Project kick-off: carrying case for a car first-aid kit

A consumer brand sells first-aid kits to drivers, who in its market must keep one in the car. It has the case made under contract and packs the dressings itself. We need a hard carrying case that survives years in a boot and opens quickly at the roadside. Plan for 200,000 cases a year.

What the case must do:
- Carry 1 kg of dressings in at least 2.4 litres of room.
- Measure no more than 270 x 250 x 80 mm shut, over everything that sticks out, so that it fits the usual stowage pockets.
- Weigh no more than 400 g empty.
- Be carried in one hand.
- Open flat on the ground or a seat, so that the contents of both sides can be reached.
- Open and shut by fingers, without tools, at no more than 40 N on any fastening. Nothing may come loose and get lost.
- Stay shut when the contents are thrown at 5 g: 50 N against the middle of the lid, from inside.
- Live at -30 to 70 °C, in sunlight at times, and survive a 1 m drop.
- Keep out dust and splashes. It need not float or be watertight.
- Offer a flat area of 150 x 120 mm on each broad side for the brand's label.

Money: the brand will pay €1.60 a case, empty and assembled. It pays for tooling separately, up to €90,000 in all, so think hard before adding a tool.

We are a contract plastics firm with blow moulding, thermoforming, extrusion and injection presses, a toolroom, label printing and hand assembly. Our regular suppliers cover wire forming, pressed metal, fasteners, foam, sewn goods and die-cut board.

## Design

**What the boot and the roadside ask**

Three load cases matter. Carried, the case and its contents weigh about 1.3 kg, or 13 N in the hand. Shut in a braking car, the contents push 50 N on the middle of the lid. Open, one half may hang over the edge of a seat with the dressings in it, or a hand may lean on it.

The middle of the lid is 110 mm from a hinge at the foot, and fastenings at the top are about 208 mm from it. They therefore take 50 × 110 / 208 = 26 N, or 13 N each if there are two.

**Two equal halves from one tool**

A deep base with a shallow lid would work, but it needs two large tools. I make the two halves the same part, one turned half a turn about the upright axis. One shell tool then serves the case, which suits the tooling limit.

A single moulding with a thin flexing hinge also needs only one tool. At the size limits it lies open at about 270 x 500 mm. At 30 N/mm² in the cavity it needs a press of some 4,000 kN, and its hinge must still flex at -30 °C. One of my shells covers 238 x 212 mm and needs about 1,500 kN.

Blow moulding gives two skins. At 1.5 mm each they weigh as much as a 3 mm wall, which breaks the mass limit. Thermoformed trays cannot have pins and closed eyes formed in them, so they would need a separate hinge.

Each shell is 36 mm deep, so the case is 72 mm thick. Inside, 230 x 204 x 68 mm is 3.2 litres; the taper, hand hole and latch seats leave about 2.7.

**A hole instead of a handle**

A separate handle is another piece and another tool. Fixed to one half, it would also hang the other half on the hinge and latches. I put a hand hole through both shells, so the fingers lift both. The hole is 90 x 28 mm, or 88 x 26 mm clear inside its rim, under a grip 15 mm high. The broad faces taper toward the top from 36 to 13 mm per shell, which makes the grip 26 mm thick at its top. The hole's outer edges are rounded at 3 mm.

**Thin walls that must not bulge**

The shells are UV-stabilised impact polypropylene, a light, cheap plastic that stays tough in the cold. The wall is 2 mm. At 3 mm throughout, the case would gain half its weight again, to about 440 g.

A flat 2 mm panel is limp, so a grid of ribs stiffens it: four upright and three across, 1 mm thick and 5.5 mm high, about 42 mm apart. For a 42 mm strip, the second moment of area rises from 28 to about 114 mm⁴ for about 10% more plastic in the panel. A plain panel would need 3.2 mm for the same stiffness, and would cool much more slowly in the mould.

**A hinge with nothing bought**

A steel rod through both shells is a bought part that needs fitting and securing. Open clips would mould easily, but the open lid would lever them apart. I mould four 3.8 mm pins at one end of each shell's hinge and four closed 4.1 mm eyes at the other. Turned round, each shell's pins meet the other's eyes, eight in all.

The shells start 4.8 mm out of line and slide together. A barb on each rim then drops 0.8 mm behind a thin lug on the other shell. The barbs only stop the shells sliding back; the pins carry the lid.

Flat on the ground, the lid lies at 180° and the hinge is idle. Unsupported, it stops at about 190°, where the heels of the lugs land on the other shell's bottom wall, about 15 mm from the pins. That lever is short: 10 N at the lid's far edge becomes 10 × 215 / 15 = 143 N at the heels, and the dressings' 10 N, halfway along a hanging half, gives half that. The outermost pin lug therefore sits close to the side wall, and a brace 30 mm high across each bottom corner brings the next knuckle into play. Lifting the empty lid takes only 1.4 N × 0.107 m = 0.15 N m.

**Latches that pull the seam shut**

A catch with play would let the halves rattle and the seam gape. Each of the two latches is therefore a spring. It pivots on a bar in the base and hooks over a bar in the lid, 26 mm away. It is moulded 0.7 mm too short, and its arched bridge stretches to make up the difference.

The bridge is 36 mm wide and 1.4 mm thick, thinning toward its edges, with a second moment of area of 5.9 mm⁴. The pull acts on average 4.2 mm below it (mean square 18 mm²). In acetal, 0.7 mm takes 0.7 × 2800 × 5.9 / (18 × 25.2) = about 25 N. That is well over the 13 N that the contents put on each latch. The same latch in polypropylene, at 1300 MPa, would give only 12 N, and the seam would part. Acetal also slides well on the shells.

The latches lie in notches, with the bridge 0.2 mm below the flat top. Of the latch, only the finger tab stands higher, to 220 mm. A nub in the pivot curl rubs on its bar, so a lifted latch stays up, out of the lid's way.

I allow 50 N on a bar while the hook snaps over. Spread evenly, that gives 50 × 37.3 / 12 = 155 N mm at the root, or 16 MPa on a 4.65 mm section.

**A seam that fits its own copy**

With equal shells, a lip all round would meet another lip. Each shell therefore has a lip 1.2 mm thick and 1.7 mm high on one half of its seam, and a rebate 1.6 mm wide and 2 mm deep on the other. The lip also follows the latch notches and the hand hole. It breaks for 0.8 mm where it changes sides. It lines the shells up and is meant to block dust and splash without a gasket.

**Undercuts without a crowded tool**

At 400,000 shells a year, a steel injection mould is right. At 40 s a shot it runs about 4,400 hours, which one press can do.

- The mould parts on the mating plane. The pins lie half on each side of it and need no slide.
- One side core forms all four eyes in line.
- A blade on the core forms the underside of each latch bar and shuts on the cavity at 4°.
- The walls have 1° of draft; the lugs and ribs have 0.5°.
- The sprue is in the middle of the broad face, where the label covers its scar.

The latch is injection moulded too, drawn along its width and parted in the middle. Draft makes its curls wider at the edges, 4.7 mm against 4.4 mm. The bars thicken from 4 to 4.6 mm to match, so the latch bears beside the notch's side walls, where a bar bends least.

**Four pieces, put together by hand**

1. Lay two shells open side up with their hinge edges facing, 4.8 mm out of line.
2. Push them together and slide them until both barbs click.
3. Fold the lid shut.
4. Slide each latch up the ramp in the base's notch until it snaps on to its bar, then press the hook down.

There are no screws, glue, bought parts or cables. A worn latch can be pulled off and replaced.

**Check against the brief**

- Size: met, 238 x 220 x 72 mm over rims, lugs and tabs (limit 270 x 250 x 80).
- Room: met, about 2.7 litres for at least 2.4.
- Mass: met, estimated at 294 g of the 400 g allowed; a tenth more would still pass.
- 1 kg carried in one hand: met for strength. Both shells share the lift, and 13 N bends the grip at under 2 MPa. A large hand is about 95 mm across the knuckles, so the 88 mm opening is too tight for it: the hole must widen, and the latches move outward to make room.
- Opens flat: met; the lid travels to about 190°.
- Finger force: to be tested. I estimate 9 to 35 N over the moulding tolerances. Acetal is roughly a quarter stiffer at -30 °C, so the high end may reach about 44 N there, over the 40 N allowed. If tests confirm it, the tolerances must tighten.
- No loose pieces: to be tested. The latches snap on to the base and stay there in use, but a hard pull takes them off. If a pull in use can do so, the curl must wrap further.
- 50 N on the lid: to be tested. The nominal preload covers it when new and at room temperature, but acetal softens with heat and relaxes with time. At the low end of tolerance I estimate 9 N a latch, so the rims may part briefly while the hooks hold. Their grip at 70 °C, once relaxed, has to be calculated. The panel should bulge about 4 mm.
- 1 m drop, -30 to 70 °C, sunlight, dust and splash: to be tested. The latches need a UV-stabilised acetal, which isn't specified yet.
- Label: met; the flat face, about 230 x 160 mm below the hand hole, takes 150 x 120 mm on each side.
- Volume: met for the shells, with 4,400 of a year's 8,760 hours at the assumed 40 s. Hours for 400,000 latches and for assembly are still to be added.
- Price and tooling: not costed. Plastic, press time, assembly and both tools must be priced before release. One shell used twice, moulded pins and no bought parts help price and tooling alike.

The weakest spot is the open stop. I estimate that a hand pressing about 33 N on the edge of an unsupported lid comes close to yield beside the outer knuckles. This stays open: the lugs need longer soles, or the brand must say how hard a hand may lean.

The case also tips at about 8° when it stands on its lugs, so it should be stowed flat. A latch pushed down while the lid is open must be lifted before closing. The roots of the bars and pins are thick and may sink, some inside corners are sharp, the steel behind the braces is narrow, and the side core has no draft in the eyes. Before steel is cut, the corners need radii, the eyes need draft, and the toolmaker must judge the rest.

design.py (build123d, millimetres) builds the pieces and their assembly, and ends with product, the parts list, where each made piece names the folder of its shop programs. Its other words: bodies: what moves as one, the first standing still; joins: how the copies of a body hold; joints: a tree, each at 0 in the pose drawn; after: joints that move first; holds_by: the pair that keeps a setting, or hand, or load; lifted: off the floor for this move; flexible: thin and springy; stops: copies that meet at the end of a range; order: each copy with the way it comes from, and how far; show: about six seconds of the product at work; bends: pressed aside as the other moves; carries: the load of its use; yearly: how many are made in a year; spec: the ratings, loads, sizes and flows of such a product; turn: leaves its place by turning.

FILE: design.py
"""Carrying case of a car first-aid kit: two like shells, hinged at the foot and shut by two snap latches.

It is worked by hand and has no drive, cable or board.
"""
from math import atan, cos, degrees, radians, sin, tan

from build123d import *


# Shell: X along the width, Y up from the soles of the lugs, Z from the mating plane to the broad face.
WIDTH, DEPTH = 234, 36
BOTTOM, TAPER, SHOULDER, TOP = 9, 179, 189, 217  # heights of the bottom wall, the two creases and the flat top
TOP_DEPTH = 13
FACET = 16  # width of a corner facet
WALL, INNER_R = 2, 1
DRAFT = 1  # the walls lean in
FINE_DRAFT = 0.5  # on lugs, ribs and latches
SHUT_OFF = 4  # where the core's steel shuts on the cavity's

# Ribs inside
RIB, RIB_HEIGHT = 1, 5.5
UPRIGHT_RIBS, UPRIGHT_PITCH = 4, 42
CROSS_RIBS, CROSS_PITCH = 3, 41
BRACE, BRACE_LEG, BRACE_HEIGHT = 1.4, 25, 30  # across each bottom corner, so that the hinge's knuckles share their load
PANEL_CENTRE = (BOTTOM + TAPER) / 2

# Rim
RIM_PROUD, RIM_DEPTH = 2, 4
INNER_PROUD = 1  # the rim goes on round the hand hole and across the latch notches
LIP, LIP_HEIGHT, LIP_TAPER = 1.2, 1.7, 4  # a lip on the +X half of the whole seam enters a rebate in the -X half
LIP_PLAY, REBATE_DEPTH = 0.4, 2
GROOVE = 1.2  # cores the rim out beside the lip

# Handle
HAND_WIDTH, HAND_HEIGHT, HAND_R = 90, 28, 8  # hand hole
GRIP, GRIP_R = 15, 3  # height and edge radius of the grip above it
HAND_CENTRE = TOP - GRIP - HAND_HEIGHT / 2

# Hinge: lugs with pins at +X, closed eyes at -X. The shells are slid together along it, until a barb on each catches the other.
NOSE_R = 3.4
SOLE, FLANK = 15.5, 45  # length of a lug's sole, and the angle of its flank
LUG, CATCH = 4, 2  # thickness of the lugs with pins or eyes, and of the catch lug
LUG_ROOT_R = 0.4
CATCH_SOLE = 6  # the catch lug is too short to meet the other shell's wall
KNUCKLES, KNUCKLE_PITCH, OUTER_LUG = 4, 14, 112  # at each end of the hinge, where the side walls take the open lid's load
PIN, PIN_LENGTH, PIN_CHAMFER, PIN_ROOT_R = 3.8, 4.5, 0.5, 0.4
RUN_PLAY, SIDE_PLAY, END_PLAY = 0.3, 0.3, 0.2  # in the eyes, beside them, and at the barbs
BARB_CATCH, BARB_LAND, BARB_RAMP = 0.8, 0.6, 30  # how far it reaches over the other shell's catch lug, and its lead-in
RIM_RELIEF, RIM_RELIEF_ANGLE = 0.3, 10  # keeps the rim clear of the other shell's lugs
HINGE_HEIGHT = NOSE_R
BORE = PIN + RUN_PLAY
HINGE_SLIDE = PIN_LENGTH + RUN_PLAY  # so far aside, the pins clear the eyes
LUG_PLACES = [OUTER_LUG - k * KNUCKLE_PITCH for k in range(KNUCKLES)]
EYE_PLACES = [LUG + SIDE_PLAY - x for x in LUG_PLACES]
CATCH_LUG = LUG_PLACES[-1] - KNUCKLE_PITCH  # the last of the row has no pin, and lies behind the other shell's barb
STATION, STATION_WIDTH = (OUTER_LUG + CATCH_LUG) / 2, OUTER_LUG - CATCH_LUG + LUG + WALL
IN_RIM, IN_WALL = BOTTOM - RIM_PROUD / 3, BOTTOM + WALL / 2  # where the lugs are rooted

# Latch seats
BAR_HEIGHT, BAR_DEPTH = 211.2, 13
BAR, BAR_TAPER, BAR_ROOT_R = 4, 1, 0.6  # the bar thickens toward its roots, so that the latch bears beside them
LATCH_PITCH, LATCH_WIDTH, LATCH_PLAY = 144, 36, 1
NOTCH_WIDTH, NOTCH_DEPTH, NOTCH_R = LATCH_WIDTH + LATCH_PLAY, 13, 0.5
CHEEK = 3.2  # the notch's side walls carry the bar and the rebate
RAMP_ANGLE, RAMP_GAP = 40, 0.5  # the notch's floor falls away, so that the open latch lands on its tab
RELIEF, LAND = 0.2, 0.5  # a blade of the core forms the bar's underside: its cut into the cheeks, and its steel beside the bar's roots
LATCH_PLACES = (-LATCH_PITCH / 2, LATCH_PITCH / 2)
NOTCH_FLOOR = TOP - NOTCH_DEPTH
BAR_END = BAR + LATCH_WIDTH * tan(radians(BAR_TAPER))  # diameter under the latch's edges

# Latch: origin in the pivot curl, X toward the lid's bar, Y up, Z along the bars.
STRIP, CROWN = 1.4, 2  # the arched bridge is the hook's spring
CURL_BORE, PIVOT_WRAP = 4.4, 215  # the pivot curl snaps round the base's bar
NUB = 0.3  # inside the curl's tip; it rubs on the bar, so that the latch stays where it is put
HOOK, HOOK_UNDER = 2, 50  # its thickness, and how many degrees it reaches under the lid's bar
LEAD_DROP, LEAD_ANGLE = 5, 20  # the tongue that leads the hook over the bar ends this far under the bar's axis
PRELOAD = 0.7  # the free latch is this much too short at its edges, and draws the rims together
TAB, TAB_LENGTH, TAB_ANGLE = 2, 9, 34
TAB_TIP = (20, 219)  # from the mating plane and the soles of the lugs
TIP_R, ROOT_R = 0.4, 0.5
CURL_R = CURL_BORE / 2 + STRIP
CURL_PLAY = CURL_BORE + LATCH_WIDTH * tan(radians(FINE_DRAFT)) - BAR_END  # at the latch's edges
SPAN = 2 * BAR_DEPTH - CURL_PLAY - PRELOAD  # between the curls' centres, as moulded; shut, each curl bears on the outer side of its bar
ARCH = 2 * degrees(atan(2 * CROWN / SPAN))  # slope of the bridge at its ends

# Travel
LID_OPEN = 189.7  # the heels of the knuckles' lugs land on the other shell's bottom wall
LATCH_OPEN = 218.7  # the tab's tip lies on the sloping face
LATCH_CLEAR = 100  # as far as a finger lifts it

SLOPE = Plane((0, TOP, TOP_DEPTH), x_dir=(1, 0, 0), z_dir=(0, DEPTH - TOP_DEPTH, TOP - TAPER))


def lean(height, angle=DRAFT):
    return height * tan(radians(angle))


def drafted(plan, height, angle=DRAFT):
    """Prisms on the XY plane that narrow away from it; with a negative angle they widen."""
    prisms = []
    for face in plan.faces():
        with BuildPart() as prism:
            extrude(face, amount=height, dir=(0, 0, 1))
            draft(prism.faces().filter_by(Plane.XY, reverse=True), Plane.XY, angle if height > 0 else -angle)
        prisms.append(prism.part)
    return prisms


def outline(grow=0):
    """The wall's outer line on the mating plane, grown all round."""
    half = WIDTH / 2
    with BuildSketch() as plan:
        Polygon((-half, BOTTOM), (half, BOTTOM), (half, SHOULDER), (half - FACET, TOP),
                (FACET - half, TOP), (-half, SHOULDER), align=None)
        if grow:
            offset(amount=grow, kind=Kind.INTERSECTION)
    return plan.sketch


def hand_hole(grow=0):
    """The hand hole on the mating plane, grown all round."""
    with BuildSketch() as plan:
        with Locations((0, HAND_CENTRE)):
            RectangleRounded(HAND_WIDTH + 2 * grow, HAND_HEIGHT + 2 * grow, HAND_R + grow)
    return plan.sketch


def latch_seats(wall=0):
    """The room of the two latches: the notches, with a floor that falls away in a ramp behind the bar; with a wall, their far side."""
    floor, reach = NOTCH_FLOOR - wall, CURL_R + CROWN + RAMP_GAP + wall
    knee = BAR_DEPTH + ((BAR_HEIGHT - floor) * cos(radians(RAMP_ANGLE)) - reach) / sin(radians(RAMP_ANGLE))
    foot = floor - lean(knee) - lean(DEPTH - knee, RAMP_ANGLE)
    with BuildSketch() as plan:
        with Locations([(x, TOP) for x in LATCH_PLACES]):
            Rectangle(NOTCH_WIDTH + (2 * CHEEK if wall else 0), 2 * (TOP - TAPER))
    with BuildPart() as seats:
        with BuildSketch(Plane.YZ):
            Polygon((floor, 0), (TOP + NOTCH_DEPTH, 0), (TOP + NOTCH_DEPTH, DEPTH), (foot, DEPTH), (floor - lean(knee), knee), align=None)
        extrude(amount=WIDTH / 2, both=True)
        add(Part() + drafted(plan.sketch, DEPTH, -DRAFT), mode=Mode.INTERSECT)
        fillet(seats.edges().filter_by(lambda e: e.center().Y < floor + WALL and 0.1 < e.center().Z < DEPTH - 0.1), NOTCH_R + wall)
    return seats.part


def tray(inset=0):
    """The solid tray with its notches and hand hole; inset by the wall, it is the room inside."""
    with BuildPart() as body:
        add(drafted(outline(-inset), DEPTH - inset))
        split(bisect_by=SLOPE.offset(-inset), keep=Keep.BOTTOM)
        add(latch_seats(inset), mode=Mode.SUBTRACT)
        if inset:
            fillet(body.edges().filter_by(lambda e: e.center().Z > INNER_R), INNER_R)
        add(drafted(hand_hole(inset), DEPTH, -DRAFT), mode=Mode.SUBTRACT)
        fillet(body.edges(Select.NEW).filter_by(lambda e: e.bounding_box().min.Z > TOP_DEPTH), GRIP_R - inset)
    return body.part


def ribs():
    """The grid that stiffens the broad panel, from wall to wall, and the braces in the bottom corners."""
    with BuildSketch() as plan:
        with Locations((0, BOTTOM)), GridLocations(UPRIGHT_PITCH, 0, UPRIGHT_RIBS, 1):
            Rectangle(RIB, TOP - BOTTOM, align=(Align.CENTER, Align.MIN))
        with Locations((0, PANEL_CENTRE)), GridLocations(0, CROSS_PITCH, 1, CROSS_RIBS):
            Rectangle(WIDTH, RIB)
    with BuildSketch() as braces:
        with Locations(((WIDTH - BRACE_LEG) / 2, BOTTOM + BRACE_LEG / 2)):
            Rectangle(2 * BRACE_LEG, BRACE, rotation=45)
        mirror(about=Plane.YZ)
    with BuildPart() as grid:
        with Locations((0, 0, DEPTH - WALL)):
            add(drafted(plan.sketch, -RIB_HEIGHT, FINE_DRAFT))
            add(drafted(braces.sketch, -BRACE_HEIGHT, FINE_DRAFT))
    return grid.part


def seam(grow):
    """The outline of the room on the mating plane, grown into all of its walls."""
    with BuildSketch() as plan:
        add(outline(grow - WALL))
        add(hand_hole(WALL - grow), mode=Mode.SUBTRACT)
        with Locations([(x, NOTCH_FLOOR - WALL + grow) for x in LATCH_PLACES]):
            RectangleRounded(NOTCH_WIDTH + 2 * (CHEEK - grow), 2 * NOTCH_DEPTH, CHEEK - grow, align=(Align.CENTER, Align.MIN), mode=Mode.SUBTRACT)
    return plan.sketch


def nose():
    """The half round that stands over the mating plane, in Y and Z."""
    with BuildSketch() as half:
        with Locations((HINGE_HEIGHT, 0)):
            Circle(NOSE_R)
        split(bisect_by=Plane.XZ, keep=Keep.TOP)
    return half.sketch


def lug(thickness, sole):
    """A hinge lug under the bottom wall, with draft both ways from the mating plane."""
    heel, step = lean(sole, FINE_DRAFT), (REBATE_DEPTH + RIM_DEPTH) / 2
    root, tip = thickness / 2, thickness / 2 - lean(DEPTH, FINE_DRAFT)
    with BuildPart() as plate:
        with BuildSketch(Plane.YZ):
            Polygon((0, 0), (IN_RIM, 0), (IN_RIM, step), (IN_WALL, step),
                    (IN_WALL, sole + lean(IN_WALL, FLANK)), (heel, sole + lean(heel, FLANK)), align=None)
            add(nose())
        extrude(amount=thickness, both=True)
        with BuildSketch(Plane.XZ):
            Polygon((root, 0), (tip, DEPTH), (-tip, DEPTH), (-root, 0), (-tip, -DEPTH), (tip, -DEPTH), align=None)
        extrude(amount=2 * BOTTOM, both=True, mode=Mode.INTERSECT)
    return plate.part


def hinge_pin():
    """A pin that points toward -X from the middle of its lug, with a rounded root and a lead-in."""
    face, tip = lean(PIN, FINE_DRAFT) - LUG / 2, -LUG / 2 - PIN_LENGTH
    foot = PIN / 2 + 2 * PIN_ROOT_R
    with BuildPart() as pin:
        with BuildSketch() as side:
            Polygon((0, 0), (0, foot), (face, foot), (face, PIN / 2), (tip, PIN / 2), (tip, 0), align=None)
            fillet(side.vertices().sort_by_distance((face, PIN / 2))[0], PIN_ROOT_R)
            chamfer(side.vertices().sort_by_distance((tip, PIN / 2))[0], PIN_CHAMFER)
        revolve(axis=Axis.X)
    return pin.part


def barb():
    """Plan of the barb on the rim: the other shell's catch lug rides up its ramp, and drops behind its square end."""
    end, crest = -CATCH_LUG - CATCH / 2 - END_PLAY, HINGE_HEIGHT + NOSE_R - BARB_CATCH
    toe = end - BARB_LAND - (IN_RIM - crest) / tan(radians(BARB_RAMP))
    with BuildSketch() as plan:
        Polygon((end, crest), (end, IN_RIM), (toe, IN_RIM), (end - BARB_LAND, crest), align=None)
    return plan.sketch


def latch_bar():
    """A bar along X, waisted, with rounded roots that run into the cheeks."""
    cheek = NOTCH_WIDTH / 2 + lean(BAR_DEPTH - BAR)
    root = BAR / 2 + lean(cheek, BAR_TAPER)
    with BuildPart() as bar:
        with BuildSketch() as side:
            Polygon((0, 0), (cheek + CHEEK / 2, 0), (cheek + CHEEK / 2, root + BAR_ROOT_R), (cheek, root + BAR_ROOT_R),
                    (cheek, root), (0, BAR / 2), align=None)
            fillet(side.vertices().sort_by_distance((cheek, root))[0], BAR_ROOT_R)
            mirror(about=Plane.YZ)
        revolve(axis=Axis.X)
    return bar.part


def blade():
    """The room of a blade of the core, from the mating plane up to the middle of a latch bar."""
    length = NOTCH_WIDTH + 2 * (lean(BAR_DEPTH) + RELIEF)
    crest = Plane.XY.offset(BAR_DEPTH)
    with BuildPart() as part:
        Box(length, BAR_END + 2 * (BAR_ROOT_R + LAND), BAR_DEPTH, align=(Align.CENTER, Align.CENTER, Align.MIN))
        draft(part.faces().filter_by(Axis.Y), crest, SHUT_OFF)
        draft(part.faces().filter_by(Axis.X), crest, DRAFT)
    return part.part


def make_shell():
    with BuildSketch() as lug_ways:
        with Locations((0, BOTTOM - RIM_PROUD + RIM_RELIEF)), GridLocations(2 * STATION, 0, 2, 1):
            Rectangle(STATION_WIDTH, RIM_PROUD, align=(Align.CENTER, Align.MAX))
    with BuildSketch() as inner_rim:
        add(hand_hole(WALL / 2))
        add(hand_hole(-INNER_PROUD), mode=Mode.SUBTRACT)
        with Locations([(x, NOTCH_FLOOR) for x in LATCH_PLACES]):
            Rectangle(NOTCH_WIDTH + CHEEK, 2 * INNER_PROUD)
    with BuildSketch() as lip:
        add(seam(LIP))
        add(seam(0), mode=Mode.SUBTRACT)
        split(bisect_by=Plane.YZ.offset(LIP_PLAY), keep=Keep.TOP)
    with BuildSketch() as groove:
        add(outline(LIP + GROOVE - WALL))
        add(outline(LIP - WALL), mode=Mode.SUBTRACT)
        with Locations([(x, TOP) for x in LATCH_PLACES]):
            Rectangle(NOTCH_WIDTH + 2 * CHEEK, NOTCH_DEPTH, mode=Mode.SUBTRACT)
        with Locations((STATION - STATION_WIDTH / 2, BOTTOM)):  # the rim stays solid behind the lugs
            Rectangle(WIDTH / 2, BOTTOM, align=(Align.MIN, Align.CENTER), mode=Mode.SUBTRACT)
        split(bisect_by=Plane.YZ.offset(WALL), keep=Keep.TOP)
    with BuildSketch() as rebate:
        add(seam(LIP + LIP_PLAY))
        split(bisect_by=Plane.YZ, keep=Keep.BOTTOM)

    with BuildPart() as shell:
        # Rim and tray
        add(drafted(outline(RIM_PROUD), RIM_DEPTH))
        add(drafted(outline(-WALL / 2), RIM_DEPTH), mode=Mode.SUBTRACT)
        add(latch_seats(), mode=Mode.SUBTRACT)
        add(drafted(lug_ways.sketch, RIM_DEPTH, -RIM_RELIEF_ANGLE), mode=Mode.SUBTRACT)
        add(drafted(inner_rim.sketch, RIM_DEPTH))
        add(tray())
        add(tray(WALL) - ribs(), mode=Mode.SUBTRACT)

        # Lip and coring groove on one half of the seam, rebate in the other
        add(drafted(lip.sketch, -LIP_HEIGHT, LIP_TAPER))
        add(drafted(groove.sketch, REBATE_DEPTH), mode=Mode.SUBTRACT)
        add(drafted(rebate.sketch, REBATE_DEPTH), mode=Mode.SUBTRACT)

        # Latch bars
        with Locations([(x, BAR_HEIGHT) for x in LATCH_PLACES]):
            add(blade(), mode=Mode.SUBTRACT)
        with Locations([(x, BAR_HEIGHT, BAR_DEPTH) for x in LATCH_PLACES]):
            add(latch_bar())

        # Hinge lugs, rounded into the rim
        with Locations([(x, 0) for x in LUG_PLACES + EYE_PLACES]):
            add(lug(LUG, SOLE))
        fillet(shell.edges(Select.NEW).filter_by(lambda e: e.center().Y < IN_RIM and abs(e.center().Z - RIM_DEPTH / 2) < 0.1), LUG_ROOT_R)
        with Locations((CATCH_LUG, 0)):
            add(lug(CATCH, CATCH_SOLE))

        # Pins, eyes for the other shell's pins, and the barb that keeps them in
        with Locations([(x, HINGE_HEIGHT) for x in LUG_PLACES]):
            add(hinge_pin())
        with Locations([(x, HINGE_HEIGHT) for x in EYE_PLACES]):
            Cylinder(BORE / 2, 2 * LUG, rotation=(0, 90, 0), mode=Mode.SUBTRACT)
        add(drafted(barb(), RIM_DEPTH, FINE_DRAFT))
    return shell.part


def make_latch():
    middle, bore = CURL_R - STRIP / 2, CURL_BORE / 2
    hook = Vector(SPAN, 0)
    tab_tip, tab_way = Vector(TAB_TIP) - Vector(-BAR_DEPTH, BAR_HEIGHT), Vector(1, 0).rotate(Axis.Z, TAB_ANGLE)
    with BuildSketch() as profile:
        # Finger tab, from the top of the hook
        with Locations(tab_tip - tab_way * TAB_LENGTH / 2):
            SlotCenterToCenter(TAB_LENGTH, TAB, rotation=TAB_ANGLE)
        with Locations((SPAN / 2, 0)):
            SlotCenterToCenter(SPAN, 2 * middle, mode=Mode.SUBTRACT)

        # Pivot curl and bridge are one strip, with the nub at its end
        with BuildLine():
            curl = CenterArc((0, 0), middle, 90 + ARCH, PIVOT_WRAP)
            ThreePointArc(curl @ 0, (SPAN / 2, middle + CROWN), hook + Vector(0, middle).rotate(Axis.Z, -ARCH))
        trace(line_width=STRIP)
        with Locations(curl @ 1 * (1 - NUB / 2 / middle)):
            Circle((STRIP + NUB) / 2)

        # Hook, and the lead-in from its lip
        with BuildLine():
            CenterArc(hook, bore + HOOK / 2, -HOOK_UNDER, HOOK_UNDER + 90 - ARCH)
        trace(line_width=HOOK)
        with Locations(hook + Vector(bore, 0).rotate(Axis.Z, -HOOK_UNDER)):
            Rectangle(HOOK, LEAD_DROP, rotation=LEAD_ANGLE, align=(Align.MIN, Align.MAX))
        split(bisect_by=Plane.XZ.offset(LEAD_DROP), keep=Keep.BOTTOM)
        fillet(profile.vertices().filter_by(lambda v: v.X > SPAN and v.Y < 0), TIP_R)
        fillet(profile.vertices().filter_by(lambda v: v.X > SPAN / 2 and middle < v.Y < CURL_R + STRIP), ROOT_R)
    with BuildPart() as latch:
        add(drafted(profile.sketch, LATCH_WIDTH / 2, FINE_DRAFT))
        mirror(about=Plane.XY)
    return latch.part


if __name__ == "__main__":
    shell, latch = make_shell(), make_latch()
    assembly = Compound(children=[
        Location(Plane((0, 0, 0), x_dir=(0, -1, 0), z_dir=(-1, 0, 0))) * shell,  # Shell-1
        Location(Plane((0, 0, 0), x_dir=(0, 1, 0), z_dir=(1, 0, 0))) * shell,  # Shell-2
        *[Location((-BAR_DEPTH, y, BAR_HEIGHT), (90, 0, 0)) * latch for y in LATCH_PLACES],  # Latch
    ])

GREY = "#d6d6d6 plastic"
HINGE = {"at": [0, 0, HINGE_HEIGHT], "axis": [0, 1, 0]}
NEAR, FAR = ({"at": [-BAR_DEPTH, y, BAR_HEIGHT], "axis": [0, -1, 0]} for y in LATCH_PLACES)
LATCH_TILT, LATCH_SLIDE = 26, 7  # the latch goes on lifted so far, and slides so far up the ramp on to the bar
LATCH_WAY = [list(Vector(-LATCH_SLIDE, 0, 0).rotate(Axis.Y, -RAMP_ANGLE)), [0, 0, 2 * NOTCH_DEPTH]]

product = {
    "name": "Car first-aid kit carrying case",
    "yearly": 200000,
    "pieces": {
        "Shell": {"folder": "shell", "material": "PP", "finish": GREY},  # a UV-stabilised impact copolymer
        # A spring clip: its bridge and pivot curl bend, and its thicker hook and tab do not
        "Latch": {"folder": "latch", "material": "acetal (POM)", "finish": GREY, "flexible": True},
    },
    "bodies": {"base": ["Shell-1"], "lid": ["Shell-2"], "near latch": ["Latch-1"], "far latch": ["Latch-2"]},
    # These snaps (the hinge's barbs, the latches' curls) lie between bodies: each keeps a pivot together, and lets it turn
    "joins": [["Shell-2", "Shell-1", "snap"], ["Latch-1", "Shell-1", "snap"], ["Latch-2", "Shell-1", "snap"]],
    "joints": [
        # Shut, a latch is held by its hook; lifted, it stays where it is put, by the nub that rubs on the base's bar.
        {"name": "near latch", "type": "hinge", "on": "base", "moves": "near latch", **NEAR,
         "range": [0, LATCH_OPEN], "holds_by": ["Latch-1", "Shell-2"]},
        {"name": "far latch", "type": "hinge", "on": "base", "moves": "far latch", **FAR,
         "range": [0, LATCH_OPEN], "holds_by": ["Latch-2", "Shell-2"]},
        # The latches hold the lid shut, and a hand or the table holds it open.
        {"name": "lid", "type": "hinge", "on": "base", "moves": "lid", **HINGE, "range": [0, LID_OPEN],
         "after": {"near latch": LATCH_CLEAR, "far latch": LATCH_CLEAR}, "holds_by": "hand", "lifted": True},
    ],
    "stops": [
        {"joint": "lid", "at": 0, "between": ["Shell-2", "Shell-1"]},
        {"joint": "lid", "at": LID_OPEN, "between": ["Shell-2", "Shell-1"]},
        {"joint": "near latch", "at": 0, "between": ["Latch-1", "Shell-2"]},
        {"joint": "near latch", "at": LATCH_OPEN, "between": ["Latch-1", "Shell-1"]},
        {"joint": "far latch", "at": 0, "between": ["Latch-2", "Shell-2"]},
        {"joint": "far latch", "at": LATCH_OPEN, "between": ["Latch-2", "Shell-1"]},
    ],
    # The bridge flattens as the hook rides over the lid's bar; shut, it stays stretched by the preload, but is drawn free and into the bar
    "bends": [["Latch-1", "Shell-2"], ["Latch-2", "Shell-2"]],
    "order": [
        {"put": ["Shell-1"]},
        # The shells lie open side by side, are pushed together, and slide along the hinge until the barbs click.
        {"put": ["Shell-2"], "turn": {**HINGE, "angle": 180}, "path": [[0, HINGE_SLIDE, 0], [0, 0, -2 * BOTTOM]]},
        {"put": ["Latch-1"], "turn": {**NEAR, "angle": LATCH_TILT}, "path": LATCH_WAY},
        {"put": ["Latch-2"], "turn": {**FAR, "angle": LATCH_TILT}, "path": LATCH_WAY},
    ],
    "show": [
        {"move": {"near latch": LATCH_CLEAR}, "seconds": 0.6},
        {"move": {"far latch": LATCH_CLEAR}, "seconds": 0.6},
        {"move": {"lid": 180}, "seconds": 2},
        {"move": {"lid": 0}, "seconds": 2},
        {"move": {"near latch": 0, "far latch": 0}, "seconds": 0.8},
    ],
    "carries": [{"on": ["Shell-1", "Shell-2"], "newtons": 10}],
    "spec": {
        "size": [2 * DEPTH, WIDTH + 2 * RIM_PROUD, 220],
        "grams": 294,
        "use": "held, vehicle", "celsius": [-30, 70], "drop_mm": 1000,
        "loads": [{"on": "Shell-2", "newtons": 50, "way": [1, 0, 0], "at": [DEPTH - WALL, 0, (BOTTOM + TOP) / 2]}],
    },
}
